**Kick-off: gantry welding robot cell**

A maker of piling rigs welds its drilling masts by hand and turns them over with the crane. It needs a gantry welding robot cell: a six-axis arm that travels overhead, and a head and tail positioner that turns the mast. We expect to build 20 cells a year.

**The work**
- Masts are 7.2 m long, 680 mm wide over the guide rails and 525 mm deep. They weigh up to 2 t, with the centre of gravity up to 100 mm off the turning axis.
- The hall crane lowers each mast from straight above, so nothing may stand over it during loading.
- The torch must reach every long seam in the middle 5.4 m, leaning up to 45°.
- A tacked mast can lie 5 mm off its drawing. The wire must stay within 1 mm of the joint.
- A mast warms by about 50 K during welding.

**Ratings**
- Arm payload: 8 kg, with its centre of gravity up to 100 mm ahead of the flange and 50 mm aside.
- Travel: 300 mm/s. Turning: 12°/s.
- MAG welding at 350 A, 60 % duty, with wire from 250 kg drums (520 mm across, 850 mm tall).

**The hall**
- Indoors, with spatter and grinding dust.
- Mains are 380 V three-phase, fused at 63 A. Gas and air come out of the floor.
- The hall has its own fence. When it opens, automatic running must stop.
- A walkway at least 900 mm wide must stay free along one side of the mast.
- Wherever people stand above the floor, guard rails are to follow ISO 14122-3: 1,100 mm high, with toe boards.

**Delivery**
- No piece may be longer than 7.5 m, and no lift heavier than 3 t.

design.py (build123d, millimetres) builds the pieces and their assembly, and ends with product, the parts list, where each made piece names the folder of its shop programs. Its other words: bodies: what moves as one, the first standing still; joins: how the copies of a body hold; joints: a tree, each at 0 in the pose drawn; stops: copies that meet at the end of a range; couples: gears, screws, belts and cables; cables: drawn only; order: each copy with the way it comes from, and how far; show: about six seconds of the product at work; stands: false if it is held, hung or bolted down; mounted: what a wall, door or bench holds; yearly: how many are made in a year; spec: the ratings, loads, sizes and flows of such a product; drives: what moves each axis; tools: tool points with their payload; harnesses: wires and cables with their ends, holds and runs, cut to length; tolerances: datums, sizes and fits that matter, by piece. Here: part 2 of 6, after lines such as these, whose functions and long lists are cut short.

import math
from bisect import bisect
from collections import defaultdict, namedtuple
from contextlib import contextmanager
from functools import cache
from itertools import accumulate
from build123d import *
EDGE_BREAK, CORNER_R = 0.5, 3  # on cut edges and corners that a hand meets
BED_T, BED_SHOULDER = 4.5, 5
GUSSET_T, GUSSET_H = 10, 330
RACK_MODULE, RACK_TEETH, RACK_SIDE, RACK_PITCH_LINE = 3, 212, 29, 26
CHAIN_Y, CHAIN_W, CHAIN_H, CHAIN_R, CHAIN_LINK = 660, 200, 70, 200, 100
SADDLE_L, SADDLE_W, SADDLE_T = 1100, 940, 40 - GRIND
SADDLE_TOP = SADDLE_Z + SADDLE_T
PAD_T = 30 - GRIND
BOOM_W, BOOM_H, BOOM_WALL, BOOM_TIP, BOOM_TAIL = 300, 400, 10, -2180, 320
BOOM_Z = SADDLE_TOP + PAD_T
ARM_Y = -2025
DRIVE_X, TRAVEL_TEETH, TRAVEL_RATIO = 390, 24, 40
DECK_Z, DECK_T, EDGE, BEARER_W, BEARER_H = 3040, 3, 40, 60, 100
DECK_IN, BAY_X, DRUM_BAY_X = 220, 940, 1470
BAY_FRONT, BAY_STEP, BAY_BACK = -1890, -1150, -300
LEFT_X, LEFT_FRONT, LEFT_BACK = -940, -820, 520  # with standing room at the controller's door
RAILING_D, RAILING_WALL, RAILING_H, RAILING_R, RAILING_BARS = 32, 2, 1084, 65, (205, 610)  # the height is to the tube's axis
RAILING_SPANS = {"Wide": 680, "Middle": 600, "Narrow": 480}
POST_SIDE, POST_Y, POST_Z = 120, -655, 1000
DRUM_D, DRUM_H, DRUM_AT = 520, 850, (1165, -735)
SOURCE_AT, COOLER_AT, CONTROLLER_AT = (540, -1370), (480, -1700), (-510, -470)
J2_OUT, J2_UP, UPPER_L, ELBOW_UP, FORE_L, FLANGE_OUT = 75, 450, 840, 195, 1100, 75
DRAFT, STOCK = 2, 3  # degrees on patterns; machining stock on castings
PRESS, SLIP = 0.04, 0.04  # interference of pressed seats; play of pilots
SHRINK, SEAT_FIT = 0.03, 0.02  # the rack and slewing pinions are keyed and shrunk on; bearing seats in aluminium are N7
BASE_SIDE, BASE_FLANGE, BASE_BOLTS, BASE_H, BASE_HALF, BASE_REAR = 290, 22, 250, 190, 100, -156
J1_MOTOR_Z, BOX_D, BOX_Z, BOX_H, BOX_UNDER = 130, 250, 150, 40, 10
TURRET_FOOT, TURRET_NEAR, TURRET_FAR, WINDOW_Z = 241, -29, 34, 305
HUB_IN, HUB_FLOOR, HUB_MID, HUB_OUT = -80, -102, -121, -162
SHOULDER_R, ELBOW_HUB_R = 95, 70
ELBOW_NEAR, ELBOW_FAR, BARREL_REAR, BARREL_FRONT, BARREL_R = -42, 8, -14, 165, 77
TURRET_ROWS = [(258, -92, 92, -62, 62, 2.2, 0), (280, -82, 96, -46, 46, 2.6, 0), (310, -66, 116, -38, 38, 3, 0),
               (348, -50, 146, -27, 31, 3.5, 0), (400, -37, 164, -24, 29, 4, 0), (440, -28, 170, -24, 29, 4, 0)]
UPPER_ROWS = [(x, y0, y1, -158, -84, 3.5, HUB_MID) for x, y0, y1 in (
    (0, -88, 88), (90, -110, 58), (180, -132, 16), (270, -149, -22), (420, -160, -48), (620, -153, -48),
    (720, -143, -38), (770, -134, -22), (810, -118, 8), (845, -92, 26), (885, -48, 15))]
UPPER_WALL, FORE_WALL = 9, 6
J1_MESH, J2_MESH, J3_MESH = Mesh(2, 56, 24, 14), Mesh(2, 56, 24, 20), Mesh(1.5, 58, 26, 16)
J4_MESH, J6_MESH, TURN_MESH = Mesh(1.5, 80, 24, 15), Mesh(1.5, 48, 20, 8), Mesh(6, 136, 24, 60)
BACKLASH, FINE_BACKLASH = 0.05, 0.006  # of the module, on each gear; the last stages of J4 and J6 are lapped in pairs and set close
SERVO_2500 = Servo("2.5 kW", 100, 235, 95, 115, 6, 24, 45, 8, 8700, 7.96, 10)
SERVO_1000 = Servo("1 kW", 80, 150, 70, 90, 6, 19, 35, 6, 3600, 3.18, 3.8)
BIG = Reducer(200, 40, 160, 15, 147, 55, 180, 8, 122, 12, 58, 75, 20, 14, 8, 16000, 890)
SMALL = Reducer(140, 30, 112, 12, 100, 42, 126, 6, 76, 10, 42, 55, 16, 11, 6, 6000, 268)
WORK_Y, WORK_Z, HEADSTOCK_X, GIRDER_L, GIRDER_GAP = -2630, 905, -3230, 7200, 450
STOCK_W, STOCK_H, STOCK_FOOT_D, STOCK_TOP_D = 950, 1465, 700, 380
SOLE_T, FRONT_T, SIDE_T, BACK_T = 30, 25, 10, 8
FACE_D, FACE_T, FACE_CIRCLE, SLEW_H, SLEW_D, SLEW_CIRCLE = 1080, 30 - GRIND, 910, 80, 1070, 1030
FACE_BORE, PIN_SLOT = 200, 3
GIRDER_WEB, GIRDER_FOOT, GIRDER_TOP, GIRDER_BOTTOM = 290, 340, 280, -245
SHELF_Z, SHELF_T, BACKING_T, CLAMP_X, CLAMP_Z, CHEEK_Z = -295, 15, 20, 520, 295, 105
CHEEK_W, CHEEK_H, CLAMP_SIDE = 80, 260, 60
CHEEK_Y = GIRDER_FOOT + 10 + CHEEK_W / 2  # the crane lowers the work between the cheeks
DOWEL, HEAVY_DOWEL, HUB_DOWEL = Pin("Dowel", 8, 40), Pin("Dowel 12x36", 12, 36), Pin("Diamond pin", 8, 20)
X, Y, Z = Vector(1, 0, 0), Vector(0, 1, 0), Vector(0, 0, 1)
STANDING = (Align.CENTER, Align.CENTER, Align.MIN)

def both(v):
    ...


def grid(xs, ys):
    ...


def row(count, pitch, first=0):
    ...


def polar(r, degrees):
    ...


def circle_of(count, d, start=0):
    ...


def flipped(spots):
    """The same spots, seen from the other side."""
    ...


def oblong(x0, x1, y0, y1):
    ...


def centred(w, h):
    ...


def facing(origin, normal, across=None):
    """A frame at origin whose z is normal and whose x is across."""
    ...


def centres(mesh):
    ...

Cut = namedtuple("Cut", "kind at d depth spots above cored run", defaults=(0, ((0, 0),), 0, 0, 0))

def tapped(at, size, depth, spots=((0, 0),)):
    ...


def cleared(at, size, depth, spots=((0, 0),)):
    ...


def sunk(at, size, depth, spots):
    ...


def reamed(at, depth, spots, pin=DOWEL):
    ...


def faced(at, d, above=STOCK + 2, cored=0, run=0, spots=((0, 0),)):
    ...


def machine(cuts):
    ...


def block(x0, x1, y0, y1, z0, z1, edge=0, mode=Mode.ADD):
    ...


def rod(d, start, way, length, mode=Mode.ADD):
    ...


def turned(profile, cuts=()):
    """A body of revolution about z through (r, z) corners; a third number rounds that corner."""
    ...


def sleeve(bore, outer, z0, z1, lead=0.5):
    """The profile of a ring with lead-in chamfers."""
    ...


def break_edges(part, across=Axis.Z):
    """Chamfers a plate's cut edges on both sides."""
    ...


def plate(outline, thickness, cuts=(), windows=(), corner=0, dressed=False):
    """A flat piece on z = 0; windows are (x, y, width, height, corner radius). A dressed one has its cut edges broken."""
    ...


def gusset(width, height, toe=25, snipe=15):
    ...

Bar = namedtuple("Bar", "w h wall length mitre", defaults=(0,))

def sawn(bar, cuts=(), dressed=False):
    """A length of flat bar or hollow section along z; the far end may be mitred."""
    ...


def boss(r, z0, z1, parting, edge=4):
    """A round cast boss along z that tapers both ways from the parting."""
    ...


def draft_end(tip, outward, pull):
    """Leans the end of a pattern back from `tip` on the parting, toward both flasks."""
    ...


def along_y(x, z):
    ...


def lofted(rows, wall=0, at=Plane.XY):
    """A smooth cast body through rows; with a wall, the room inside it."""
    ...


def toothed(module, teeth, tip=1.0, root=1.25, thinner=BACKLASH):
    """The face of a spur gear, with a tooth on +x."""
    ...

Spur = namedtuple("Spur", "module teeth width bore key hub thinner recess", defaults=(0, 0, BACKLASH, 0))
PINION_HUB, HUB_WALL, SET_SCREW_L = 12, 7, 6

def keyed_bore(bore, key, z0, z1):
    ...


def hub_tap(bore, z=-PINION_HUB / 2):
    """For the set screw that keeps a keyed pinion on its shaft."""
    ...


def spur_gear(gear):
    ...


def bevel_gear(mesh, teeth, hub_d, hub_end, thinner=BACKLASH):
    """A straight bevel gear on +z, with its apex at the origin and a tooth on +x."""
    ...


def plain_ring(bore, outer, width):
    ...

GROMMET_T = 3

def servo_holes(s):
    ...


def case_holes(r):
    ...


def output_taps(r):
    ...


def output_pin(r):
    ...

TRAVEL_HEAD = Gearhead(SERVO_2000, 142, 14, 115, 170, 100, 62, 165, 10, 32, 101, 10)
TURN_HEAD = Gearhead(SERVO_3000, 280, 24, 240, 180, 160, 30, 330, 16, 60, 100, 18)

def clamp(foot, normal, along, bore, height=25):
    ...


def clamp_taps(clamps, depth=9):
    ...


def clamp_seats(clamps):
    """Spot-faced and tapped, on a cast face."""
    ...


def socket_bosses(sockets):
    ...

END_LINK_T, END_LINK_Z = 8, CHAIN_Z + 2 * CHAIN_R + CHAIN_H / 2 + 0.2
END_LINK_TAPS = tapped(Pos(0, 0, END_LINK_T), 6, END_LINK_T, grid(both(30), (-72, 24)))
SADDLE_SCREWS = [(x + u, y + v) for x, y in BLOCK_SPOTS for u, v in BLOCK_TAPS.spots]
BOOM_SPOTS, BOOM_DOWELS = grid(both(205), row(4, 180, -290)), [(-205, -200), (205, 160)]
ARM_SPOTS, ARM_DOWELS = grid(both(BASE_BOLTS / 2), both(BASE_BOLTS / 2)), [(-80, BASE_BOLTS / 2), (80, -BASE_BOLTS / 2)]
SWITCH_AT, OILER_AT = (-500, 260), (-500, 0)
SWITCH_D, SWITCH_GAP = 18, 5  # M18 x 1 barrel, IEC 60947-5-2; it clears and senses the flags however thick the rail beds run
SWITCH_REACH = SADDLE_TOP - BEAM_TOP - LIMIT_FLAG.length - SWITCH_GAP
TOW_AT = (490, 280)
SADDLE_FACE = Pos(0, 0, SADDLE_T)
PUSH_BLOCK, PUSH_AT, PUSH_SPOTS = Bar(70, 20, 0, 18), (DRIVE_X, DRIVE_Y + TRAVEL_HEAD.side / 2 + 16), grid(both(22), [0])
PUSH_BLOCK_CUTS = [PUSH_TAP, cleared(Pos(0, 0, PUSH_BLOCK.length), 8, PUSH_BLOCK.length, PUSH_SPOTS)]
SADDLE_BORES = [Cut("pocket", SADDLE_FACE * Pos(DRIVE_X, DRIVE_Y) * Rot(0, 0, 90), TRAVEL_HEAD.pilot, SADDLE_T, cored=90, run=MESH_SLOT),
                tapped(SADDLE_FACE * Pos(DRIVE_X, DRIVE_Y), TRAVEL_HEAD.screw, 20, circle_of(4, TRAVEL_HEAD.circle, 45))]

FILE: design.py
SADDLE_CUTS = [cleared(SADDLE_FACE, 12, SADDLE_T, SADDLE_SCREWS), tapped(SADDLE_FACE, 20, SADDLE_T, BOOM_SPOTS),
               tapped(SADDLE_FACE, SWITCH_D, SADDLE_T, [SWITCH_AT]), tapped(SADDLE_FACE, 12, SADDLE_T, [OILER_AT]),
               tapped(SADDLE_FACE * Pos(*PUSH_AT), 8, 16, PUSH_SPOTS), reamed(SADDLE_FACE, SADDLE_T, BOOM_DOWELS)]
CANTILEVER = Bar(BOOM_W, BOOM_H, BOOM_WALL, BOOM_TAIL - BOOM_TIP)
CANTILEVER_AT = facing((0, BOOM_TAIL, BOOM_Z + BOOM_H / 2), -Y)
BOOM_TOP = BOOM_Z + BOOM_H
BOOM_CLAMPS = {name: clamp((x, y, BOOM_TOP), Z, Y, bore) for name, x, y, bore in (
    ("source tail", 105, 250, 30), ("source middle", 105, -450, 30), ("source front", 105, -1000, 30), ("control tail", -100, 250, 28),
    ("control front", -100, -50, 28), ("travel", 0, -100, 16), ("travel tail", 0, -20, 16), ("robot top", 30, -900, 25), ("link", -40, -950, 10),
    ("sensor top", -100, -950, 8), ("dress top", 60, -1700, 25), ("desk rear", -45, 250, 20), ("desk front", -45, -110, 20))}
BOOM_CLAMPS |= {name: clamp((s * BOOM_W / 2, y, z), X * s, along, bore) for name, s, y, z, along, bore in (
    ("air tail", 1, 200, 3150, Y, 10), ("air front", 1, -480, 3150, Y, 10), ("cleaner top", -1, -560, 3150, Z, 10),
    ("robot side", 1, -1500, 3040, Y, 25), ("robot tip", 1, -1880, 3040, Y, 25), ("dress side", 1, -1990, 3000, Z, 25))}
BOOM_EARTH = facing((-80, -670, BOOM_TOP), Z, -X)
CANTILEVER_CUTS = [cut._replace(at=CANTILEVER_AT.inverse() * cut.at) for cut in (*clamp_taps(BOOM_CLAMPS, BOOM_WALL), tapped(BOOM_EARTH, 8, BOOM_WALL))]
CANTILEVER_FOOT_CUTS = [cleared(Pos(0, 0, PAD_T), 20, PAD_T, BOOM_SPOTS), reamed(Pos(0, 0, PAD_T), PAD_T, BOOM_DOWELS)]
ARM_PAD_CUTS = [tapped(Pos(0, 0, PAD_T), 16, PAD_T, ARM_SPOTS), reamed(Pos(0, 0, PAD_T), PAD_T, ARM_DOWELS)]
BEARERS = {"Long": Bar(BEARER_H, BEARER_W, 4, DRUM_BAY_X - BOOM_W / 2 - 45, 35), "Short": Bar(BEARER_H, BEARER_W, 4, BAY_X - BOOM_W / 2 - 45, 35)}
EDGES = {"Bay edge": BAY_X - DECK_IN, "Bay joist": BAY_STEP - BAY_FRONT - EDGE, "Deck edge": DRUM_BAY_X - DECK_IN, "Deck joist": BAY_BACK - BAY_STEP - 2 * EDGE,
         "Controller joist": LEFT_BACK - LEFT_FRONT - 2 * EDGE}
EDGES = {name: Bar(EDGE, EDGE, 3, length) for name, length in EDGES.items()}
SOURCE_FEET, COOLER_FEET, CONTROLLER_FEET = grid(both(220), both(120)), grid(both(80), (-100, 100)), grid(both(190), both(170))
CLEANER_AT, CLEANER_FEET, BUTTON_AT, BUTTON_FEET = (-20, -200), grid(both(90), both(60)), (165, -30), grid([0], both(40))
BALANCER_AT = (BAY_X - EDGE / 2, BAY_FRONT + EDGE / 2)


def shifted(at, spots):
    return [(at[0] + x, at[1] + y) for x, y in spots]


DECK_PLATE_CUTS = [cleared(Pos(0, 0, DECK_T), 8, DECK_T, shifted(SOURCE_AT, SOURCE_FEET) + shifted(COOLER_AT, COOLER_FEET))]
CONTROLLER_DECK_CUTS = [cleared(Pos(0, 0, DECK_T), 8, DECK_T, shifted(CONTROLLER_AT, CONTROLLER_FEET))]
BALANCER_PAD, DRUM_CHOCK = Bar(25, 25, 0, 12), Bar(20, 80, 0, 50)
BALANCER_PAD_CUTS = [tapped(Pos(0, 0, BALANCER_PAD.length), 6, BALANCER_PAD.length)]
CLEANER_POST = Bar(POST_SIDE, POST_SIDE, 6, BOOM_Z - POST_Z)
POST_CLAMPS = {name: clamp((POST_SIDE / 2, 0, z), X, Z, 16) for name, z in (("post high", 1650), ("post low", 480))}
CLEANER_POST_CUTS = clamp_taps(POST_CLAMPS, CLEANER_POST.wall)
CLEANER_SHELF_CUTS = [cleared(Pos(0, 0, 10), 8, 10, shifted(CLEANER_AT, CLEANER_FEET) + shifted(BUTTON_AT, BUTTON_FEET))]
TOW_Z = END_LINK_Z + END_LINK_T
TOW_PLATE_CUTS = [cleared(Pos(0, CHAIN_Y - TOW_AT[1], 10), 6, 10, END_LINK_TAPS.spots)]
TOW_POST = Bar(60, 60, 4, TOW_Z - SADDLE_TOP)


@cache
def make_saddle():
    windows = [(0, 0, 300, 560, 60), (-360, 0, 180, 560, 60), (400, -190, 200, 180, 50)]
    return plate(centred(SADDLE_L, SADDLE_W), SADDLE_T, SADDLE_BORES + SADDLE_CUTS, windows, corner=20, dressed=True)


@cache
def make_push_block():
    return sawn(PUSH_BLOCK, PUSH_BLOCK_CUTS)


@cache
def make_cantilever():
    return sawn(CANTILEVER, CANTILEVER_CUTS)


@cache
def make_cantilever_foot():
    return plate(oblong(-245, 245, -330, 300), PAD_T, CANTILEVER_FOOT_CUTS, [(0, -15, 200, 480, 50)], corner=10, dressed=True)


@cache
def make_cantilever_cover():
    return plate(oblong(*both(BOOM_W / 2 + 4), -24, BOOM_H + 8), BOOM_WALL, corner=6, dressed=True)


@cache
def make_arm_pad():
    return plate(centred(BOOM_W + 10, 2 * (ARM_Y - BOOM_TIP)), PAD_T, ARM_PAD_CUTS, corner=6, dressed=True)


@cache
def make_long_bearer():
    return sawn(BEARERS["Long"])


@cache
def make_short_bearer():
    return sawn(BEARERS["Short"])


@cache
def make_bay_edge():
    return sawn(EDGES["Bay edge"])


@cache
def make_balancer_pad():
    return sawn(BALANCER_PAD, BALANCER_PAD_CUTS)


@cache
def make_drum_chock():
    return sawn(DRUM_CHOCK)


@cache
def make_bay_joist():
    return sawn(EDGES["Bay joist"])


@cache
def make_deck_edge():
    return sawn(EDGES["Deck edge"])


@cache
def make_deck_joist():
    return sawn(EDGES["Deck joist"])


@cache
def make_controller_joist():
    return sawn(EDGES["Controller joist"])


@cache
def make_deck_plate():
    outline = [(DECK_IN, BAY_FRONT), (BAY_X, BAY_FRONT), (BAY_X, BAY_STEP), (DRUM_BAY_X, BAY_STEP), (DRUM_BAY_X, BAY_BACK), (DECK_IN, BAY_BACK)]
    return plate(outline, DECK_T, DECK_PLATE_CUTS, corner=3, dressed=True)


@cache
def make_controller_deck():
    return plate(oblong(LEFT_X, -DECK_IN, LEFT_FRONT, LEFT_BACK), DECK_T, CONTROLLER_DECK_CUTS, corner=3, dressed=True)


def railing_hoop(span):
    with BuildPart() as part:
        with BuildLine():
            FilletPolyline((-span / 2, 0, 0), (-span / 2, 0, RAILING_H), (span / 2, 0, RAILING_H), (span / 2, 0, 0), radius=RAILING_R)
        with BuildSketch(Plane((-span / 2, 0, 0))):
            Circle(RAILING_D / 2)
            Circle(RAILING_D / 2 - RAILING_WALL, mode=Mode.SUBTRACT)
        sweep()
    return part.part


@cache
def make_wide_hoop():
    return railing_hoop(RAILING_SPANS["Wide"])


@cache
def make_middle_hoop():
    return railing_hoop(RAILING_SPANS["Middle"])


@cache
def make_narrow_hoop():
    return railing_hoop(RAILING_SPANS["Narrow"])


def cope(z, d):
    """A saddle at a tube's end, bored across it for the tube that it meets."""
    return Cut("drill", facing((RAILING_D / 2, 0, z), X), d, RAILING_D)


INFILL_D, COPE = 28, 10  # a coped tube ends so far from the axis of the tube that it meets
POST_WALL = 4
RAILING_POST_CUTS = [cope(RAILING_H, RAILING_D)]
BAR_CUTS = {name: [cope(0, INFILL_D), cope(span / 2, RAILING_D)] for name, span in RAILING_SPANS.items()}


def coped_tube(z0, z1, cuts, wall=RAILING_WALL):
    return turned(oblong(INFILL_D / 2 - wall, INFILL_D / 2, z0, z1), cuts)


@cache
def make_railing_post():
    return coped_tube(0, RAILING_H - COPE, RAILING_POST_CUTS, POST_WALL)


@cache
def make_wide_bar():
    return coped_tube(COPE, RAILING_SPANS["Wide"] / 2 - COPE, BAR_CUTS["Wide"])


@cache
def make_middle_bar():
    return coped_tube(COPE, RAILING_SPANS["Middle"] / 2 - COPE, BAR_CUTS["Middle"])


@cache
def make_narrow_bar():
    return coped_tube(COPE, RAILING_SPANS["Narrow"] / 2 - COPE, BAR_CUTS["Narrow"])


TOE_H, TOE_LAP = 110, 25  # above the deck, and down its edge
TOE_BOARDS = {"Bay": BAY_X - DECK_IN, "Step": DRUM_BAY_X - BAY_X - 10, "Drum": BAY_BACK - BAY_STEP, "Controller": LEFT_BACK - LEFT_FRONT}


def toe_board(length):
    return plate(oblong(*both(length / 2), -TOE_LAP, TOE_H), DECK_T, corner=CORNER_R, dressed=True)


@cache
def make_bay_toe_board():
    return toe_board(TOE_BOARDS["Bay"])


@cache
def make_step_toe_board():
    return toe_board(TOE_BOARDS["Step"])


@cache
def make_drum_toe_board():
    return toe_board(TOE_BOARDS["Drum"])


@cache
def make_controller_toe_board():
    return toe_board(TOE_BOARDS["Controller"])


@cache
def make_cleaner_post():
    return sawn(CLEANER_POST, CLEANER_POST_CUTS)


@cache
def make_cleaner_shelf():
    return plate([(-160, -300), (120, -300), (240, -120), (240, 80), (-160, 80)], 10, CLEANER_SHELF_CUTS, [(0, 0, 60, 60, 20)], corner=15, dressed=True)


@cache
def make_tow_post():
    return sawn(TOW_POST)


@cache
def make_tow_plate():
    return plate(oblong(-45, 45, -45, CHAIN_Y + CHAIN_W / 2 - TOW_AT[1]), 10, TOW_PLATE_CUTS, windows=[(0, 0, 24, 24, 8)], corner=8, dressed=True)


TRAVEL_PINION = Spur(RACK_MODULE, TRAVEL_TEETH, 32, TRAVEL_HEAD.shaft - SHRINK, TRAVEL_HEAD.key)


@cache
def make_travel_pinion():
    return spur_gear(TRAVEL_PINION)


def foot_taps(spots):
    return tapped(facing((0, 0, 0), -Z), 8, 16, spots)


def panel(x, way, **spots):
    """The mouths of a unit's sockets, at (y, z) on one end."""
    return {name: facing((x, y, z), way) for name, (y, z) in spots.items()}


# Sockets of the units on the decks
SOURCE_SOCKETS = panel(-300, -X, plus=(-125, 330), gas_out=(-70, 330), feeder=(-70, 390), minus=(125, 330), gas_in=(70, 330), mains=(70, 410), link=(0, 480), cooler=(-125, 480))
COOLER_SOCKETS = panel(-120, -X, flow=(110, 300), back=(110, 340), supply=(40, 370))
CONTROLLER_SOCKETS = panel(280, X, mains=(190, 380), turn_motor=(125, 380), turn_encoder=(70, 380), travel_motor=(190, 500), travel_encoder=(125, 500), limit=(70, 500),
                           cleaner=(0, 400), stop=(-50, 400), robot=(-110, 500), link=(-190, 500), sensor=(-190, 400), earth=(-200, 320), desk=(190, 620), pendant=(125, 620))
CLEANER_SOCKETS = panel(125, X, air=(-30, 60), control=(-30, 130))


@cache
def make_power_source():
    with BuildPart() as part:
        block(-290, 290, -165, 165, 20, 770, 12)
        with Locations(*SOURCE_FEET):
            Cylinder(22, 25, align=STANDING)
        block(284, 291, -140, 140, 470, 640, mode=Mode.SUBTRACT)  # control panel
        for y in row(3, 85, -85):
            rod(34, (283, y, 520), X, 22)
        with Locations(*[(290, 0, z) for z in row(5, 26, 330)]):
            Box(16, 280, 14, mode=Mode.SUBTRACT)
        with Locations(*[(290, y, 225) for y in row(6, 48, -120)]):
            Box(16, 26, 150, mode=Mode.SUBTRACT)
        with Locations(*[(x, y, 560) for x, y in grid([120], both(165))]):
            Box(200, 24, 28, mode=Mode.SUBTRACT)  # handles
        with Locations(*[(0, y, 480) for y in both(165)]):
            Box(560, 4, 4, mode=Mode.SUBTRACT)
        for y in row(3, 90, -90):
            rod(36, (289, y, 90), X, 11)  # sockets
        socket_bosses(SOURCE_SOCKETS)
        machine([foot_taps(SOURCE_FEET)])
    return part.part


@cache
def make_water_cooler():
    with BuildPart() as part:
        block(-110, 110, -140, 140, 0, 410, 14)
        block(104, 111, -115, 115, 40, 380, mode=Mode.SUBTRACT)
        for y, z in grid(both(45), (120, 260)):
            rod(22, (103, y, z), X, 24)
        rod(60, (0, 60, 409), Z, 16)
        socket_bosses(COOLER_SOCKETS)
        machine([foot_taps(COOLER_FEET)])
    return part.part


@cache
def make_controller():
    with BuildPart() as part:
        block(-270, 270, -240, 240, 0, 860, 10)
        with Locations(*[(x, -240, z) for x, z in grid(row(4, 95, -100), (560, 720))]):
            Box(65, 16, 130, mode=Mode.SUBTRACT)
        block(-245, 245, 236, 241, 30, 830, mode=Mode.SUBTRACT)  # door
        rod(60, (-160, 235, 720), Y, 30)  # breaker's handle
        socket_bosses(CONTROLLER_SOCKETS)
        machine([foot_taps(CONTROLLER_FEET)])
    return part.part


@cache
def make_wire_drum():
    r = DRUM_D / 2
    return turned([(0, 0), (r, 0), (r, 22), (r - 5, 26), (r - 5, DRUM_H - 26), (r, DRUM_H - 22), (r, DRUM_H), (r - 10, DRUM_H),
                   (r - 10, 600), (150, 600), (150, 10), (0, 10)])


HOOD_H = 300


@cache
def make_drum_hood():
    r = DRUM_D / 2
    return turned([(r + 0.5, -22), (r + 5, -22), (r + 5, 6), (r - 18, 8), (55, HOOD_H, 30), (14, HOOD_H), (14, HOOD_H + 60), (4, HOOD_H + 60),
                   (4, HOOD_H - 4), (52, HOOD_H - 4, 27), (r - 18, 0), (r + 0.5, 0)])


@cache
def make_spring_balancer():
    with BuildPart() as part:
        with BuildSketch(Plane.XZ) as sketch:
            with Locations((0, -113)):
                Polygon((0, -80), (55, -45), (55, 45), (0, 80), (-55, 45), (-55, -45), align=None)
            fillet(sketch.vertices(), 18)
        extrude(amount=22, both=True)
        rod(84, (0, -28, -113), Y, 56)
        rod(14, (0, 0, 0), -Z, 43)
        rod(6, (0, 0, 0), Z, 8)
    return part.part


@cache
def make_torch_cleaner():
    with BuildPart() as part:
        block(-115, 115, -80, 80, 0, 200, 6)
        block(-150, 20, -95, 30, 199, 262, 4)  # nozzle clamp
        rod(30, (-80, -40, 270), -Z, 60, Mode.SUBTRACT)
        rod(12, (-80, -40, 205), Z, 45)  # reamer
        rod(50, (-165, -60, 150), Z, 130)
        block(40, 110, -50, 50, 199, 255, 4)  # wire cutter
        rod(26, (30, 45, 199), Z, 130)
        rod(56, (30, 45, 320), Z, 55)  # spray head
        socket_bosses(CLEANER_SOCKETS)
        machine([foot_taps(CLEANER_FEET)])
    return part.part


@cache
def make_stop_box():
    with BuildPart() as part:
        block(-60, 60, -70, 70, 0, 230, 10)
        rod(22, (60, 0, 195), -X, 20, Mode.SUBTRACT)
        machine([foot_taps(BUTTON_FEET)])
    return part.part


@cache
def make_stop_button():
    return turned([(0, -20), (11, -20), (11, 14), (20, 14), (20, 30, 7), (0, 30)])


STOP_LUGS, STOP_BOX_H = grid(both(52), [0]), 65


@cache
def make_stock_stop_box():
    with BuildPart() as part:
        block(-62, 62, -40, 40, 0, 4)
        block(-40, 40, -38, 38, 0, STOP_BOX_H, 3)
        rod(22, (0, 0, STOP_BOX_H), -Z, 20, Mode.SUBTRACT)
        machine([cleared(Pos(0, 0, 4), 6, 4, STOP_LUGS)])
    return part.part


# The operator stands behind the middle column, beyond the torch's reach
DESK_AT, DESK_H, DESK_PLINTH, DESK_FEET, DESK_BUTTON = Pos(-720, 1130, 0), 950, 6, grid(both(170), both(180)), (-170, 90)
DESK_SOCKETS = panel(235, X, source=(-20, 330), control=(-100, 330), head=(-110, 90), tail=(-60, 90), guard=(0, 130), mains=(95, 420),
                     safety=(-110, 220), link=(-60, 220), reel=(0, 800))


@cache
def make_operator_desk():
    with BuildPart() as part:
        block(-225, 225, -205, 205, 0, DESK_PLINTH)
        block(-224, 224, -150, 150, 0, DESK_H, 4)
        block(-200, 200, 147, 151, 60, 880, mode=Mode.SUBTRACT)  # door
        rod(65, (-110, 146, 760), Y, 14)
        block(-118, -102, 159, 185, 720, 800, 3)  # the isolator's handle takes a padlock
        for x, y in grid((-170, -110), (-90, -30)):  # start, hold, reset and the mode key
            rod(28, (x, y, DESK_H - 1), Z, 12)
        rod(22, (*DESK_BUTTON, DESK_H), -Z, 20, Mode.SUBTRACT)
        socket_bosses(DESK_SOCKETS)
        machine([cleared(Pos(0, 0, DESK_PLINTH), 12, DESK_PLINTH, DESK_FEET)])
    return part.part


@cache
def make_teach_pendant():
    with BuildPart() as part:
        block(-130, 130, -100, 100, 0, 50, 12)
        block(-110, 0, -75, 45, 48, 51, mode=Mode.SUBTRACT)  # screen
        rod(30, (-95, 70, 49), Z, 22)  # stop button
        block(-40, 60, 98, 108, 15, 35, 3)  # enabling switch
    return part.part


@cache
def make_limit_switch():
    r = SWITCH_D / 2
    return turned([(0, -SWITCH_REACH), (r, -SWITCH_REACH), (r, 0), (13.5, 0), (13.5, 4), (r, 4), (r, 16), (0, 16)])


@cache
def make_rack_oiler():
    return turned([(0, -69), (4, -69), (4, -20), (6, -20), (6, 0), (12, 0), (12, 10), (36, 25), (36, 130, 8), (0, 130)])


# ---------------------------------------------------------------- Positioner

SIDE_H = STOCK_H - SOLE_T - 20
SIDE_Y = STOCK_W / 2 - 10
BACK_LEAN = math.degrees(math.atan2(STOCK_FOOT_D - STOCK_TOP_D, SIDE_H))
BACK_AT = Pos(22 - STOCK_FOOT_D, 0, SOLE_T) * Rot(0, BACK_LEAN, 0) * facing((0, 0, 0), -X, -Y)
OUTLET_UP, OUTLET_D, OUTLET_RUN = 110, 60, 84
HATCH_UP, HATCH_SPOTS = 600, grid(both(290), (-310, 0, 310))
SOLE_SPOTS, SOLE_JACKS = grid((-720, -490, -210, 110), both(550)), grid([135], (-300, 0, 300)) + grid([-730], both(420))
LIFT_AT, STOP_UP = (-190, SIDE_H - 90), 1200
PINION_Z = WORK_Z - TURN_MESH.module * (TURN_MESH.wheel - TURN_MESH.pinion) / 2
BRUSH_AT, BRUSH_SPOTS = (140, 810), grid(both(40), [0])  # its track lies between the faceplate's bore and its holes
CRADLE_SPOTS = grid(both(90), (-370, -490)) + grid(both(300), [-400])
CHEEK_SPOTS = grid((255, 330), both(165))
CHEEK, CLAMP_POST, CLAMP_BAR = Bar(CHEEK_W, CHEEK_H, 6, 900), Bar(60, 50, 0, CLAMP_Z - CHEEK_Z - CHEEK_H / 2), Bar(CLAMP_SIDE, CLAMP_SIDE, 0, 2 * CHEEK_Y + 70)
JAW_POST, STOP_BLOCK, SIDE_STOP = Bar(80, 40, 0, CHEEK_Z - CHEEK_H / 2 - SHELF_Z), Bar(40, 60, 0, 120), Bar(60, 50, 0, 110)
PACKER = Bar(50, GIRDER_BOTTOM - SHELF_Z, 0, 2 * CHEEK_Y - JAW_POST.h)  # one narrow seat under each clamp leaves the work's ends free to tilt
CLAMP_SPOTS, PRESSURE_STRIP = both(GIRDER_WEB - 5), Bar(50, 10, 0, 620)  # the clamp screws stand over the webs
JAW_Z, JAW_REACH, JAW_D, JAW_SCREW_L = GIRDER_BOTTOM + 30 - SHELF_Z, 30, 20, 100
THRUST_POINT_D, THRUST_POINT_L, THRUST_PAD_D, THRUST_PAD_H, THRUST_FLOOR = 15.5, 14, 40, 18, 7  # DIN 6332 M20 and DIN 6311 40
JAW_POST_CUTS = [tapped(facing((0, JAW_POST.h / 2, JAW_Z), Y), JAW_D, JAW_POST.h)]
STOP_BLOCK_CUTS = [tapped(facing((-STOP_BLOCK.w / 2, 0, JAW_Z), -X), JAW_D, STOP_BLOCK.w)]
STOP_CLAMP, TAIL_CLAMPS = clamp((-350, HATCH_UP, 0), -Z, Y, 6), {"tail sole": clamp((-750, -130, SOLE_T), Z, Y + 0.4 * X, 6)}
SOLE_CLAMPS = {f"{name} sole": clamp((x, y, SOLE_T), Z, Y - 0.4 * X, bore, 40) for name, x, y, bore in (("turn", -735, 300, 25), ("return", -755, 200, 14))}
SOLE_EARTH = facing((-735, -300, SOLE_T), Z, -X)
STOCK_SOLE_CUTS = [cleared(Pos(0, 0, SOLE_T), 24, SOLE_T, SOLE_SPOTS), tapped(Pos(0, 0, SOLE_T), 20, SOLE_T, SOLE_JACKS), tapped(SOLE_EARTH, 8, SOLE_T),
                   *clamp_taps(SOLE_CLAMPS | TAIL_CLAMPS)]
SLEW_SPOTS, FACE_SPOTS = circle_of(24, SLEW_CIRCLE, 7.5), circle_of(36, FACE_CIRCLE, 5)
STOCK_FRONT_CUTS = [tapped(Pos(0, WORK_Z, FRONT_T), 16, FRONT_T, SLEW_SPOTS), tapped(Pos(*BRUSH_AT, FRONT_T), 8, FRONT_T, BRUSH_SPOTS),
                    tapped(Pos(0, PINION_Z, FRONT_T), TURN_HEAD.screw, FRONT_T, circle_of(4, TURN_HEAD.circle, 45))]
STOCK_BACK_CUTS = [tapped(Pos(0, HATCH_UP, BACK_T), 8, BACK_T, HATCH_SPOTS), tapped(Pos(0, STOP_UP, BACK_T), 6, BACK_T, STOP_LUGS), tapped(STOP_CLAMP.at, 6, BACK_T)]
STOCK_HATCH_CUTS = [cleared(Pos(0, 0, DECK_T), 8, DECK_T, HATCH_SPOTS)]
CRADLE_DOWELS, RING_DOWELS = grid(both(140), [-350]), circle_of(2, FACE_CIRCLE)
# One of the ring's pins sets the faceplate's place; the other only clocks it, in a slot along the line between them
RING_SLOT = Cut("pocket", Pos(0, 0, FACE_T), HEAVY_DOWEL.d + SLIP, FACE_T, RING_DOWELS[1:], run=PIN_SLOT)
FACE_SINKS = sunk(Pos(0, 0, FACE_T), 16, 17, FACE_SPOTS)
FACEPLATE_BORES = [FACE_SINKS, FACE_SINKS._replace(kind="chamfer")]
FACEPLATE_CUTS = [cleared(Pos(0, 0, FACE_T), 16, FACE_T, FACE_SPOTS), reamed(Pos(0, 0, FACE_T), FACE_T, CRADLE_DOWELS), reamed(Pos(0, 0, FACE_T), FACE_T, RING_DOWELS[:1], HEAVY_DOWEL),
                  tapped(Pos(0, 0, FACE_T), 20, FACE_T, CRADLE_SPOTS + [(s * y, CHEEK_Z + z) for s in both(1) for y, z in CHEEK_SPOTS])]
CRADLE_BACK_CUTS = [cleared(Pos(0, 0, BACKING_T), 20, BACKING_T, CRADLE_SPOTS), reamed(Pos(0, 0, BACKING_T), BACKING_T, CRADLE_DOWELS)]
CHEEK_FOOT_CUTS = [cleared(Pos(0, 0, BACKING_T), 20, BACKING_T, CHEEK_SPOTS)]
CLAMP_POST_CUTS = [tapped(Pos(0, 0, CLAMP_POST.length), 20, 42)]
CLAMP_BAR_TOP = facing((0, CLAMP_SIDE / 2, CLAMP_BAR.length / 2), Y, Z)
CLAMP_BAR_SIDE = facing((CLAMP_SIDE / 2, 0, CLAMP_BAR.length / 2), X, Z)
# The bar swings open about one bolt; a notch hooks it under the other, which is only slackened
CLAMP_BAR_NOTCH = Cut("pocket", CLAMP_BAR_SIDE * Pos(CHEEK_Y, 0) * Rot(0, 0, 90), 22, CLAMP_SIDE / 2 + 11, run=CLAMP_SIDE + 4)
CLAMP_BAR_CUTS = [cleared(CLAMP_BAR_TOP, 20, CLAMP_SIDE, [(-CHEEK_Y, 0)]), tapped(CLAMP_BAR_TOP, 24, CLAMP_SIDE, grid(CLAMP_SPOTS, [0])),
                  tapped(CLAMP_BAR_TOP, 16, 31), cleared(CLAMP_BAR_SIDE, 16, CLAMP_SIDE, grid(row(6, 85, -212.5), [0]))]
SLEW_TAPS = tapped(Pos(0, 0, SLEW_H), 16, 32, FACE_SPOTS)
TURN_PINION = Spur(TURN_MESH.module, TURN_MESH.pinion, TURN_MESH.width, TURN_HEAD.shaft - SHRINK, TURN_HEAD.key)


@cache
def make_stock_sole():
    return plate(oblong(-770, 170, -600, 600), SOLE_T, STOCK_SOLE_CUTS, [(-350, 0, 580, 820, 80)], corner=15, dressed=True)


@cache
def make_stock_front():
    with BuildPart() as part:
        with BuildSketch():
            Polygon(*oblong(*both(STOCK_W / 2), SOLE_T, STOCK_H), align=None)
            with Locations((0, WORK_Z)):
                Circle(SLEW_D / 2 + 5)
            with Locations((0, WORK_Z + 160)):
                RectangleRounded(680, 400, 180, mode=Mode.SUBTRACT)
            with Locations((0, PINION_Z)):
                Circle(TURN_HEAD.pilot / 2 + 1, mode=Mode.SUBTRACT)  # with play to set the backlash
        extrude(amount=FRONT_T)
        break_edges(part)
        machine(STOCK_FRONT_CUTS)
    return part.part


@cache
def make_stock_side():
    return plate([(-STOCK_FOOT_D, 0), (-FRONT_T, 0), (-FRONT_T, SIDE_H), (-STOCK_TOP_D, SIDE_H)], SIDE_T, windows=[(*LIFT_AT, 51, 50, 24)], dressed=True)


@cache
def make_lifting_pad():
    return plain_ring(52, 130, SIDE_T)


@cache
def make_stock_top():
    return plate(oblong(-STOCK_TOP_D - 5, -FRONT_T, *both(STOCK_W / 2)), SIDE_T, dressed=True)


@cache
def make_stock_back():
    outlet = Cut("pocket", Pos(0, OUTLET_UP, BACK_T), OUTLET_D + 2 * GROMMET_T, BACK_T, run=OUTLET_RUN)
    stop_way = Cut("pocket", Pos(0, STOP_UP, BACK_T), 24, BACK_T)
    return plate(oblong(*both(SIDE_Y - SIDE_T), 0, 1445), BACK_T, [*STOCK_BACK_CUTS, outlet, stop_way], [(0, HATCH_UP, 520, 600, 40)], dressed=True)


@cache
def make_stock_hatch():
    return plate(centred(620, 680), DECK_T, STOCK_HATCH_CUTS, corner=20, dressed=True)


@cache
def make_side_gusset():
    return gusset(120, 300)


@cache
def make_front_gusset():
    return gusset(100, 190)


@cache
def make_ring_bed():
    r, top = (SLEW_D + SLIP) / 2, BED_T + BED_SHOULDER
    return turned([(487, 0), (SLEW_D / 2 + 5, 0), (SLEW_D / 2 + 5, top), (r, top), (r, BED_T), (487, BED_T)], [cleared(Pos(0, 0, BED_T), 16, BED_T, SLEW_SPOTS)])


@cache
def make_slewing_outer_ring():
    top = Pos(0, 0, SLEW_H - 10)
    return turned([(485.05, 0), (SLEW_D / 2, 0), (SLEW_D / 2, SLEW_H - 10), (485.05, SLEW_H - 10), (485.05, 52), (497.05, 40), (485.05, 28)],
                  [cleared(top, 16, SLEW_H, SLEW_SPOTS), sunk(top, 16, 17, SLEW_SPOTS)])

@cache
def make_slewing_gear_ring():
    with BuildPart() as part:
        add(turned([(380, 10), (485, 10), (485, 28), (497, 40), (485, 52), (485, SLEW_H), (380, SLEW_H)],
                   [SLEW_TAPS, reamed(Pos(0, 0, SLEW_H), HEAVY_DOWEL.length / 2, circle_of(2, FACE_CIRCLE, 90), HEAVY_DOWEL)]))
        extrude(toothed(TURN_MESH.module, TURN_MESH.wheel, tip=1.25, root=0.8, thinner=-BACKLASH), amount=SLEW_H, dir=Z, mode=Mode.SUBTRACT)
    return part.part


@cache
def make_turn_pinion():
    return spur_gear(TURN_PINION)


@cache
def make_faceplate():
    return turned(sleeve(FACE_BORE, FACE_D, 0, FACE_T, EDGE_BREAK), [*FACEPLATE_BORES, *FACEPLATE_CUTS, RING_SLOT])


@cache
def make_earth_brush():
    with BuildPart() as part:
        block(-52, 52, -22, 22, 0, 8)
        block(-25, 25, -22, 22, 7, 66)
        block(-20, 20, -16, 16, 65, BED_T + SLEW_H)
        machine([cleared(Pos(0, 0, 8), 8, 8, BRUSH_SPOTS)])
    return part.part


@cache
def make_cradle_back():
    return plate(oblong(-440, 440, -540, -260), BACKING_T, CRADLE_BACK_CUTS, corner=15, dressed=True)


@cache
def make_cradle_shelf():
    return plate([(BACKING_T, -425), (760, -425), (840, -275), (840, 275), (760, 425), (BACKING_T, 425)], SHELF_T, windows=[(400, 0, 600, 300, 60)], dressed=True)


@cache
def make_cradle_rib():
    return plate([(0, -15), (0, -215), (560, -215), (690, -40), (690, 0), (15, 0)], GUSSET_T, dressed=True)


@cache
def make_cradle_front():
    return plate([(-265, 0), (-265, -140), (-220, -180), (220, -180), (265, -140), (265, 0)], GUSSET_T, dressed=True)


@cache
def make_packer():
    return sawn(PACKER)


@cache
def make_jaw_post():
    return sawn(JAW_POST, JAW_POST_CUTS)


@cache
def make_thrust_screw():
    """Stands on its point; the hexagon socket is at the top."""
    tip, r = THRUST_POINT_D / 2, JAW_D / 2
    with BuildPart() as part:
        add(turned([(0, 0), (tip - 1, 0), (tip, 1), (tip, THRUST_POINT_L), (r, THRUST_POINT_L), (r, JAW_SCREW_L - 1), (r - 1, JAW_SCREW_L), (0, JAW_SCREW_L)]))
        with BuildSketch(Plane.XY.offset(JAW_SCREW_L)):
            RegularPolygon(r / 2, 6, major_radius=False)
        extrude(amount=-12, mode=Mode.SUBTRACT)
    return part.part


@cache
def make_thrust_pad():
    bore, rim, neck = THRUST_POINT_D / 2 + 0.05, THRUST_PAD_D / 2, 14
    return turned([(0, 0), (rim, 0), (rim, 6), (neck, 8), (neck, THRUST_PAD_H), (bore, THRUST_PAD_H), (bore, THRUST_FLOOR), (0, THRUST_FLOOR)])


@cache
def make_stop_block():
    return sawn(STOP_BLOCK, STOP_BLOCK_CUTS)


@cache
def make_side_stop():
    return sawn(SIDE_STOP)


@cache
def make_cheek():
    return sawn(CHEEK)


@cache
def make_cheek_foot():
    return plate(oblong(220, CHEEK_Y + CHEEK_W / 2 + 12, -200, 200), BACKING_T, CHEEK_FOOT_CUTS, [(CHEEK_Y, 0, 40, 160, 15)], corner=10, dressed=True)


@cache
def make_cheek_cap():
    return plate(oblong(CHEEK_Y - CHEEK_W / 2 + 1, CHEEK_Y + CHEEK_W / 2 + 12, *both(CHEEK_H / 2 + 12)), GUSSET_T, corner=5)


@cache
def make_clamp_post():
    return sawn(CLAMP_POST, CLAMP_POST_CUTS)


@cache
def make_clamp_bar():
    return sawn(CLAMP_BAR, [*CLAMP_BAR_CUTS, CLAMP_BAR_NOTCH], dressed=True)


@cache
def make_pressure_strip():
    return sawn(PRESSURE_STRIP)


@cache
def make_girder():
    """The work: a drilling rig's mast, with its guide rails, hand holes and lifting lugs."""
    web, top, low = GIRDER_WEB, GIRDER_TOP, GIRDER_BOTTOM
    side = [(GIRDER_FOOT, low), (GIRDER_FOOT, low + 60), (web, low + 60), (web, top - 12), (web + 20, top - 12), (web + 20, top)]
    with BuildPart() as part:
        with BuildSketch(Plane.YZ):
            Polygon(*side, *[(-y, z) for y, z in side[::-1]], align=None)
            Polygon(*oblong(*both(web - 10), low + 12, top - 12), align=None, mode=Mode.SUBTRACT)
        extrude(amount=GIRDER_L)
        with BuildSketch(Plane.XZ):
            with Locations(*grid((1775, 2975, 3645, 4775, 5450, 6040), [37])):
                SlotOverall(245, 135)
        extrude(amount=web, both=True, mode=Mode.SUBTRACT)
        for y in both(web - 3):  # the butt seams of the webs
            rod(14, (4245, y, top - 10), Vector(0.55, 0, -1), 525)
        for y in (250, -150):
            with BuildSketch(Plane.XZ.offset(y)) as lug:
                with Locations((5085, top)):
                    Polygon((-90, 0), (90, 0), (90, 25), (0, 125), (-90, 25), align=None)
                fillet(lug.vertices().sort_by(Axis.Y)[-1], 42)
                with Locations((5085, top + 58)):
                    Circle(24, mode=Mode.SUBTRACT)
            extrude(amount=10, both=True)
        for y in both(web):
            with BuildSketch(Plane.XZ.offset(y)):
                Polygon((6250, top), (6930, top), (6930, top + 50), (6850, top + 220), (6700, top + 220), (6250, top + 50), align=None)
            extrude(amount=12, both=True)
    return part.part


# ---------------------------------------------------------------- Arm: base

def sleeved(size, depth, spots):
    """Holes in a nylon cover, for steel sleeves that take the screws' preload."""
    return Cut("pocket", Pos(0, 0, depth), size + 2.5, depth, spots)


def reducer_seat(at, r, cored):
    return [faced(at, r.outer + 26, cored=cored), Cut("seat", at, r.spigot, r.sink + 1, cored=cored), tapped(at, r.screw, 2 * r.screw + 4, case_holes(r))]


def servo_seat(at, s):
    return [Cut("seat", at, s.pilot, 3), tapped(at, s.screw, 1.5 * s.screw + 2, servo_holes(s))]


J1_SEAT = Pos(0, 0, BASE_H)
J1_MOTOR = facing((0, BASE_HALF, J1_MOTOR_Z), Y, -Z)
BOX_SEAT = facing((0, -BASE_HALF, BOX_Z), -Y)
BOX_BOSS, BOX_WAY = (0, -45), (0, -86)
BOX_SPOTS, DOME_SPOTS = shifted(BOX_BOSS, circle_of(4, 104, 45)), circle_of(6, BOX_D - 20, 30)
BOARD_SPOTS, BOARD_W, BOARD_H, BOARD_UP, BOARD_Z = grid(both(68), (-4, 44)), 146, 70, 20, 24
CELL_AT = (10, 42)
CELL_PEGS = shifted(CELL_AT, grid((10.4, 27.4), [0]))  # holder for a 2/3 A cell, ER17335
REAR_FACE = facing((BASE_REAR, 0, 95), -X, Z)
SOCKET_AT, SOCKET_SPOTS = REAR_FACE * Pos(0, -36), grid(both(41.5), both(16))  # bulkhead housing size 10B, EN 175301-801
SOCKET_WINDOW = [Cut("pocket", SOCKET_AT, 30, 20, run=32), Cut("pocket", SOCKET_AT, 14, 20, grid([0], both(12)), run=54),
                 Cut("pocket", SOCKET_AT * Rot(0, 0, 90), 14, 20, grid([0], both(27)), run=24)]
LOCK_SPOTS, HOOD_Z = grid(both(42.5), [0]), 14
LOCK_TAPS = tapped(Pos(0, 0, HOOD_Z), 4, 9, LOCK_SPOTS)
CABLE_WAYS = {36: (-38, 28), 28: (20, 40)}  # clear bore and place, for the welding dress and the J1 leads
BASE_CLAMPS = {"base": clamp((-72, -40, 84), -Z, X, 14, 52)}
BASE_DRAINS, GREASE_SPOTS = grid([-120], both(60)), grid([48], both(30))  # the casting is also screwed down through these
J1_DRAINS, J1_GREASE = tapped(facing((0, 0, 82), -Z), 8, 12, GREASE_SPOTS), tapped(facing((110, 0, J1_MOTOR_Z), X), 8, 40, grid([0], both(22)))
ARM_BASE_HOLES = [cleared(Pos(0, 0, BASE_FLANGE + STOCK), 16, BASE_FLANGE + 2 * STOCK, ARM_SPOTS), reamed(Pos(0, 0, BASE_FLANGE + STOCK), BASE_FLANGE + 2 * STOCK, ARM_DOWELS),
                  Cut("drill", J1_SEAT, 8, 34, BASE_DRAINS), J1_DRAINS, J1_GREASE]
ARM_BASE_CUTS = [
    *clamp_seats(BASE_CLAMPS),
    faced(facing((-10, 0, 0), -Z), 440, cored=150),
    *reducer_seat(J1_SEAT, BIG, 140),
    Cut("sink", Pos(0, 0, BASE_FLANGE), 28, 0, ARM_SPOTS, above=STOCK),
    faced(J1_MOTOR, 116, above=10), *servo_seat(J1_MOTOR, SERVO_1000), Cut("pocket", J1_MOTOR, 56, 36),
    faced(BOX_SEAT * Pos(*BOX_BOSS), 140, above=10), tapped(BOX_SEAT, 6, 17, BOX_SPOTS), Cut("pocket", BOX_SEAT, 32, 20, [BOX_WAY]),
    faced(REAR_FACE * Rot(0, 0, 90), 124, above=10, run=60), *SOCKET_WINDOW, tapped(SOCKET_AT, 4, 9, SOCKET_SPOTS),
    *[Cut("pocket", REAR_FACE, bore + 2 * GROMMET_T, 20, [spot]) for bore, spot in CABLE_WAYS.items()]]


@cache
def arm_base_body():
    with BuildPart() as part:
        with BuildSketch(Plane.XY.offset(-STOCK)):
            with Locations((-12, 0)):
                RectangleRounded(BASE_SIDE + 24, BASE_SIDE, 20)
        extrude(amount=BASE_FLANGE + STOCK + 2, taper=DRAFT)
        with BuildSketch(Plane.XY.offset(BASE_FLANGE)) as plan:
            Polygon(*oblong(BASE_REAR - 7, 112, *both(BASE_HALF + 7)), align=None)
            fillet(plan.vertices().group_by(Axis.X)[-1], 80)
            fillet(plan.vertices().group_by(Axis.X)[0], 24)
        extrude(amount=BASE_H + STOCK - BASE_FLANGE, taper=1.5)
        with BuildSketch(Plane.XZ):
            Polygon((-105, BASE_H + 5), (-175, BASE_H + 5), (-175, BASE_H - 28), align=None)
        extrude(amount=BASE_SIDE, both=True, mode=Mode.SUBTRACT)
    return part.part


@cache
def arm_base_cores():
    """The gear room, and the cable room under and behind it, with their prints."""
    with BuildPart() as cable_room:
        block(BASE_REAR + 13, 84, -86, 86, -40, 82, 14)
        block(BASE_REAR + 13, -92, -86, 86, 20, 158, 14)
    return [turned([(0, 94), (71, 94, 8), (74, BASE_H + STOCK), (71, BASE_H + 35), (0, BASE_H + 35)]), cable_room.part]


def casting(body, cores, cuts):
    with BuildPart() as part:
        add(body)
        for core in cores:
            add(core, mode=Mode.SUBTRACT)
        machine(cuts)
    return part.part


@cache
def make_arm_base():
    return casting(arm_base_body(), arm_base_cores(), ARM_BASE_HOLES + ARM_BASE_CUTS)


BATTERY_BOX_CUTS = [faced(facing((*BOX_BOSS, 0), -Z), 140), faced(Pos(0, 0, BOX_H), BOX_D + 6, cored=200),
                    Cut("sink", Pos(0, 0, 15), 14, 0, BOX_SPOTS, above=STOCK), cleared(Pos(0, 0, 15), 6, 15, BOX_SPOTS),
                    Cut("drill", Pos(0, 0, 18), 32, 18, [BOX_WAY]), tapped(Pos(0, 0, BOX_H), 6, 12, DOME_SPOTS),
                    Cut("sink", Pos(0, 0, BOARD_Z), 16, 0, BOARD_SPOTS, above=STOCK), tapped(Pos(0, 0, BOARD_Z), 3, 8, BOARD_SPOTS)]


@cache
def battery_box_body():
    r, top = BOX_D / 2, BOX_H + STOCK
    with BuildPart() as part:
        add(turned([(0, BOX_UNDER), (r - 1.5, BOX_UNDER, 5), (r, top), (0, top)]))
        with Locations((*BOX_BOSS, -STOCK)):
            Cone(65, 66, 15, align=STANDING)
    return part.part


@cache
def battery_box_cores():
    r = BOX_D / 2 - 18
    with BuildPart() as room:
        add(boss(r, 17, BOX_H + 30, BOX_H + STOCK, 3))
        with Locations(*[(x, y, 15) for x, y in BOARD_SPOTS]):
            Cone(7, 5, BOARD_Z - 13, align=STANDING, mode=Mode.SUBTRACT)
    return [room.part]


@cache
def make_battery_box():
    return casting(battery_box_body(), battery_box_cores(), BATTERY_BOX_CUTS)


@cache
def make_dome_cover():
    r = BOX_D / 2
    return turned([(r, 0), (r - 0.5, 9, 2), (r - 17, 9, 3), (r - 30, 24, 30), (18, 54, 38), (0, 54), (0, 50), (18, 50, 34), (r - 32, 20.5, 26), (r - 19, 5), (r - 19, 0)],
                  [Cut("sink", Pos(0, 0, 7), 12, 0, DOME_SPOTS, above=6), sleeved(6, 7, DOME_SPOTS)])


@cache
def make_encoder_board():
    return plate(oblong(*both(BOARD_W / 2), BOARD_UP - BOARD_H / 2, BOARD_UP + BOARD_H / 2), 1.6, [Cut("drill", Pos(0, 0, 1.6), 3.2, 1.6, BOARD_SPOTS + CELL_PEGS)])


@cache
def make_base_socket():
    with BuildPart() as part:
        block(-47, 47, -22, 22, 0, 4)
        block(-36, 36, -21, 21, 3, 26)
        block(-47, 47, -6, 6, 3, HOOD_Z)
        machine([cleared(Pos(0, 0, 4), 4, 4, SOCKET_SPOTS), LOCK_TAPS])
    return part.part


@cache
def make_base_plug():
    with BuildPart() as part:
        block(-38, 38, -24, 24, HOOD_Z, 96, 6)
        block(-47, 47, -6, 6, HOOD_Z, HOOD_Z + 5)
        block(-36, 36, -21, 21, 10, 26, mode=Mode.SUBTRACT)
        rod(34, (0, 0, 95), Z, 25)
        machine([cleared(Pos(0, 0, HOOD_Z + 5), 4, 5, LOCK_SPOTS)])
    return part.part


CROWN_END = BASE_H - BIG.sink - 2 - J1_MOTOR_Z
CROWN_TAP = hub_tap(BIG.hub, CROWN_END - PINION_HUB / 2)


@cache
def make_j1_crown_wheel():
    with BuildPart() as part:
        add(bevel_gear(J1_MESH, J1_MESH.wheel, BIG.hub + 2 * HUB_WALL, CROWN_END))
        keyed_bore(BIG.hub, BIG.key, 0, CROWN_END)
        machine([CROWN_TAP])
    return part.part


J1_PINION_TAP = hub_tap(SERVO_1000.shaft, BASE_HALF - 14)


@cache
def make_j1_bevel_pinion():
    with BuildPart() as part:
        add(bevel_gear(J1_MESH, J1_MESH.pinion, SERVO_1000.shaft + 2 * HUB_WALL, BASE_HALF - 6))
        keyed_bore(SERVO_1000.shaft, SERVO_1000.key, BASE_HALF - SERVO_1000.reach, BASE_HALF)
        machine([J1_PINION_TAP])
    return part.part


def cable_tube(r, length):
    """Shields the cables from the reducer's input: pressed into its output, with a seal on the far end."""
    a, b = r.tube / 2 - 2.5, (r.tube + PRESS) / 2
    return [(a + 1, 0), (b + 2, 0), (b + 2, 3), (b, 3), (b, 28), (b - 0.05, 29), (b - 0.05, length - 1.5), (b - 0.6, length), (a + 1, length), (a, length - 1), (a, 1)]


J1_CABLE_TUBE, J2_CABLE_TUBE, J3_CABLE_TUBE = cable_tube(BIG, 164), cable_tube(BIG, 116), cable_tube(SMALL, 90)
J1_SEAL_AT = facing((0, 0, 83), -Z)
ARM_BASE_CUTS += [Cut("seat", J1_SEAL_AT, 72, 7, above=2), Cut("pocket", J1_SEAL_AT, 60, 13)]


@cache
def make_j1_cable_tube():
    return turned(J1_CABLE_TUBE)


@cache
def make_j2_cable_tube():
    return turned(J2_CABLE_TUBE)


@cache
def make_j3_cable_tube():
    return turned(J3_CABLE_TUBE)


# ---------------------------------------------------------------- Arm: turret

def gear_floor(r):
    return r.sink + r.gear + 6


PINION_ROOM, PINION_WALL = 2.5, 6.5  # beyond a servo's shaft: the room in its pocket


def motor_boss_depth(s):
    return s.reach + PINION_ROOM + PINION_WALL


def gear_room(seat, motor, r, mesh, s, thick):
    """The cuts for a reducer, its spur stage and its servo, on the two sides of a housing."""
    room = mesh.module * (mesh.wheel + 2) + 8
    return [*reducer_seat(seat, r, room - 14), Cut("pocket", seat, room, gear_floor(r)),
            Cut("seat", seat * Pos(0, 0, -gear_floor(r)), r.tube + 14, 7), Cut("pocket", seat * Pos(0, 0, -gear_floor(r)), r.tube + 2, thick - gear_floor(r) + STOCK + 1),
            *servo_seat(motor, s), Cut("pocket", motor, mesh.module * (mesh.pinion + 2) + 4, s.reach + PINION_ROOM)]


J2_SEAT = facing((J2_OUT, TURRET_NEAR, J2_UP), -Y)
J2_MOTOR = facing((J2_OUT + centres(J2_MESH), TURRET_FAR, J2_UP), Y, -Z)
TURRET_UNDER = facing((0, 0, TURRET_FOOT), -Z)
TURRET_SPOTS = [polar(BIG.out_circle / 2, side + a) for side in both(90) for a in (-22.5, 0, 22.5)]
TURRET_SCREW_Z = 268
TURRET_CLAMPS = {name: clamp((0, y, TURRET_SCREW_Z), Z, Y, bore, 40) for name, y, bore in (("turret", 82, 20), ("turret dress", -82, 25))}
J2_GREASE = tapped(facing((J2_OUT, TURRET_FAR, J2_UP), Y), 8, TURRET_FAR - TURRET_NEAR - gear_floor(BIG), grid([-35], both(35)))
TURRET_CUTS = [
    *gear_room(J2_SEAT, J2_MOTOR, BIG, J2_MESH, SERVO_2500, TURRET_FAR - TURRET_NEAR), J2_GREASE,
    faced(facing((J2_OUT + 22, TURRET_FAR, J2_UP), Y), 226, run=44),
    faced(TURRET_UNDER, 210, above=8, cored=44), Cut("seat", TURRET_UNDER, BIG.output, 4, cored=44), reamed(TURRET_UNDER * Pos(0, 0, -4), 11, output_pin(BIG), HUB_DOWEL),
    cleared(TURRET_UNDER, 12, 32, TURRET_SPOTS), *[Cut("pocket", facing((0, 100 * s, TURRET_SCREW_Z + 13), Y * s), 26, 54, run=180) for s in both(1)]]


@cache
def turret_body():
    with BuildPart() as part:
        add(turned([(0, TURRET_FOOT - 8), (100, TURRET_FOOT - 8), (100, TURRET_SCREW_Z + 8, 12), (0, TURRET_SCREW_Z + 8)]))
        draft_end((0, 0, TURRET_FOOT - 6), -Z, Y)
        draft_end((0, 0, TURRET_SCREW_Z + 5), Z, Y)
        add(lofted(TURRET_ROWS, at=Plane.ZX))
        add(along_y(J2_OUT, J2_UP) * boss(110, TURRET_NEAR - STOCK, TURRET_FAR + STOCK, 0, 6))
        add(along_y(J2_OUT + centres(J2_MESH), J2_UP) * boss(72, TURRET_FAR - motor_boss_depth(SERVO_2500), TURRET_FAR + STOCK - 0.5, 0))
    return part.part


@cache
def turret_cores():
    """The cable way from J1 to both sides, and the gear room."""
    with BuildPart() as way:
        rod(57, (0, 0, TURRET_FOOT - 40), Z, WINDOW_Z - TURRET_FOOT + 40)
        add(along_y(0, WINDOW_Z) * boss(31, -75, 75, 0))
    return [way.part, J2_SEAT * boss(58, STOCK - gear_floor(BIG), 30, TURRET_NEAR)]


@cache
def make_turret():
    return casting(turret_body(), turret_cores(), TURRET_CUTS + clamp_taps(TURRET_CLAMPS))


J2_WHEEL = Spur(J2_MESH.module, J2_MESH.wheel, J2_MESH.width, BIG.hub, BIG.key, recess=BIG.gear - BIG.seat)
J2_PINION = Spur(J2_MESH.module, J2_MESH.pinion, J2_MESH.width + 2, SERVO_2500.shaft, SERVO_2500.key, PINION_HUB)


@cache
def make_j2_wheel():
    return spur_gear(J2_WHEEL)


@cache
def make_j2_pinion():
    return spur_gear(J2_PINION)


# ---------------------------------------------------------------- Arm: upper arm

HUBS = {"Shoulder": (0, SHOULDER_R, BIG), "Elbow": (UPPER_L, ELBOW_HUB_R, SMALL)}


def hub_room(r):
    return r.out_circle + 2 * r.out_screw


def cap_spots(radius):
    return circle_of(6, 2 * radius - 25, 30)


HUB_RING_T, HUB_CLAMP_SPOT = 5, output_taps(BIG).spots[5]


def hub_spots(r):
    """Every hole of the reducer's output takes a screw, but the one under the harness."""
    return [spot for spot in output_taps(r).spots if spot != HUB_CLAMP_SPOT]


def hub_cuts(z, radius, r):
    inner, outer = facing((0, HUB_IN, z), Y), facing((0, HUB_OUT, z), -Y)
    return [faced(inner, 2 * radius + 4), Cut("seat", inner, r.output, 4), Cut("pocket", inner, r.tube - 2, HUB_IN - HUB_FLOOR + STOCK + 1),
            cleared(inner, r.out_screw, HUB_IN - HUB_FLOOR + STOCK, flipped(hub_spots(r))), reamed(inner, HUB_IN - HUB_FLOOR + STOCK, flipped(output_pin(r)), HUB_DOWEL),
            faced(outer, 2 * radius + 4, cored=hub_room(r) - 10), Cut("pocket", outer, hub_room(r), HUB_FLOOR - HUB_OUT), tapped(outer, 4, 10, cap_spots(radius))]


UPPER_CLAMPS = {"arm dress": clamp((-125, -155, 300), -Y, Z - 0.2 * X, 25), "elbow dress": clamp((-130, -155, 600), -Y, Z, 25)}
HUB_CLAMPS = {"shoulder": clamp((HUB_CLAMP_SPOT[0], HUB_FLOOR, HUB_CLAMP_SPOT[1]), -Y, Z - 0.4 * X, 16, 32)}
EYE_TAPS = [tapped(Rot(0, -34, 0) * facing((SHOULDER_R, HUB_MID, 0), X), 8, 15), tapped(Pos(-26.5, HUB_MID, 290) * Rot(0, 76, 0), 8, 15)]
UPPER_ARM_CUTS = [cut for hub in HUBS.values() for cut in hub_cuts(*hub)] + clamp_seats(UPPER_CLAMPS)


@cache
def upper_arm_body():
    with BuildPart() as part:
        add(lofted(UPPER_ROWS, at=Plane.ZX))
        for z, radius, _ in HUBS.values():
            add(along_y(0, z) * boss(radius, HUB_OUT - STOCK, HUB_IN + STOCK, HUB_MID, 8))
    return part.part


@cache
def upper_arm_cores():
    with BuildPart() as room:
        add(lofted(UPPER_ROWS[:-1], UPPER_WALL, Plane.ZX))
        for z, radius, r in HUBS.values():
            rod(2 * radius - 16, (0, HUB_FLOOR - STOCK, z), Y, 40, Mode.SUBTRACT)
            add(along_y(0, z) * boss(hub_room(r) / 2 - STOCK, HUB_OUT - 35, HUB_FLOOR - STOCK + 1, HUB_MID))
    return [room.part]


@cache
def make_upper_arm():
    return casting(upper_arm_body(), upper_arm_cores(), UPPER_ARM_CUTS + clamp_taps(HUB_CLAMPS) + EYE_TAPS)


def hub_ring(r):
    """Spreads the load of the screws' heads over the casting."""
    return turned(oblong(r.out_circle / 2 - r.out_screw, hub_room(r) / 2 - 0.5, 0, HUB_RING_T), [cleared(Pos(0, 0, HUB_RING_T), r.out_screw, HUB_RING_T, output_taps(r).spots)])


@cache
def make_shoulder_ring():
    return hub_ring(BIG)


@cache
def make_elbow_ring():
    return hub_ring(SMALL)


def hub_cap(radius, r):
    rim, bore = radius - 4, hub_room(r) / 2 - 0.4
    return turned([(0, 15), (0.45 * rim, 15, 100), (rim, 7, 5), (rim, 0), (bore, 0), (bore, -3), (bore - 3, -3), (bore - 3, 6), (0.45 * rim, 12), (0, 12)],
                  [Cut("sink", Pos(0, 0, 4), 8, 0, cap_spots(radius), above=10), sleeved(4, 4, cap_spots(radius))])


@cache
def make_shoulder_cap():
    return hub_cap(SHOULDER_R, BIG)


@cache
def make_elbow_cap():
    return hub_cap(ELBOW_HUB_R, SMALL)


# ---------------------------------------------------------------- Arm: elbow

J3_SEAT = facing((0, ELBOW_NEAR, 0), -Y, -Z)
J3_MOTOR = facing((0, ELBOW_FAR, -centres(J3_MESH)), Y, -X)
ELBOW_SIDE = facing((0, ELBOW_FAR, 0), Y)
MOTOR_COVER_SPOTS = [(66, -18), (66, 22), (0, 118)]
BARREL_BACK, BARREL_NOSE = facing((BARREL_REAR, 0, ELBOW_UP), -X), facing((BARREL_FRONT, 0, ELBOW_UP), X)
GEAR_COVER_SPOTS, BRACKET_SPOTS = circle_of(6, 141)[1:], grid(both(22), (52, 78))
GEAR_COVER_DOWELS = [polar(70.5, a) for a in (150, 270)]
J4_PINION_AT = (centres(J4_MESH), 0)
J4_BEARING, J4_BEARING_X = (65, 90, 13), (20, 139)  # 6913
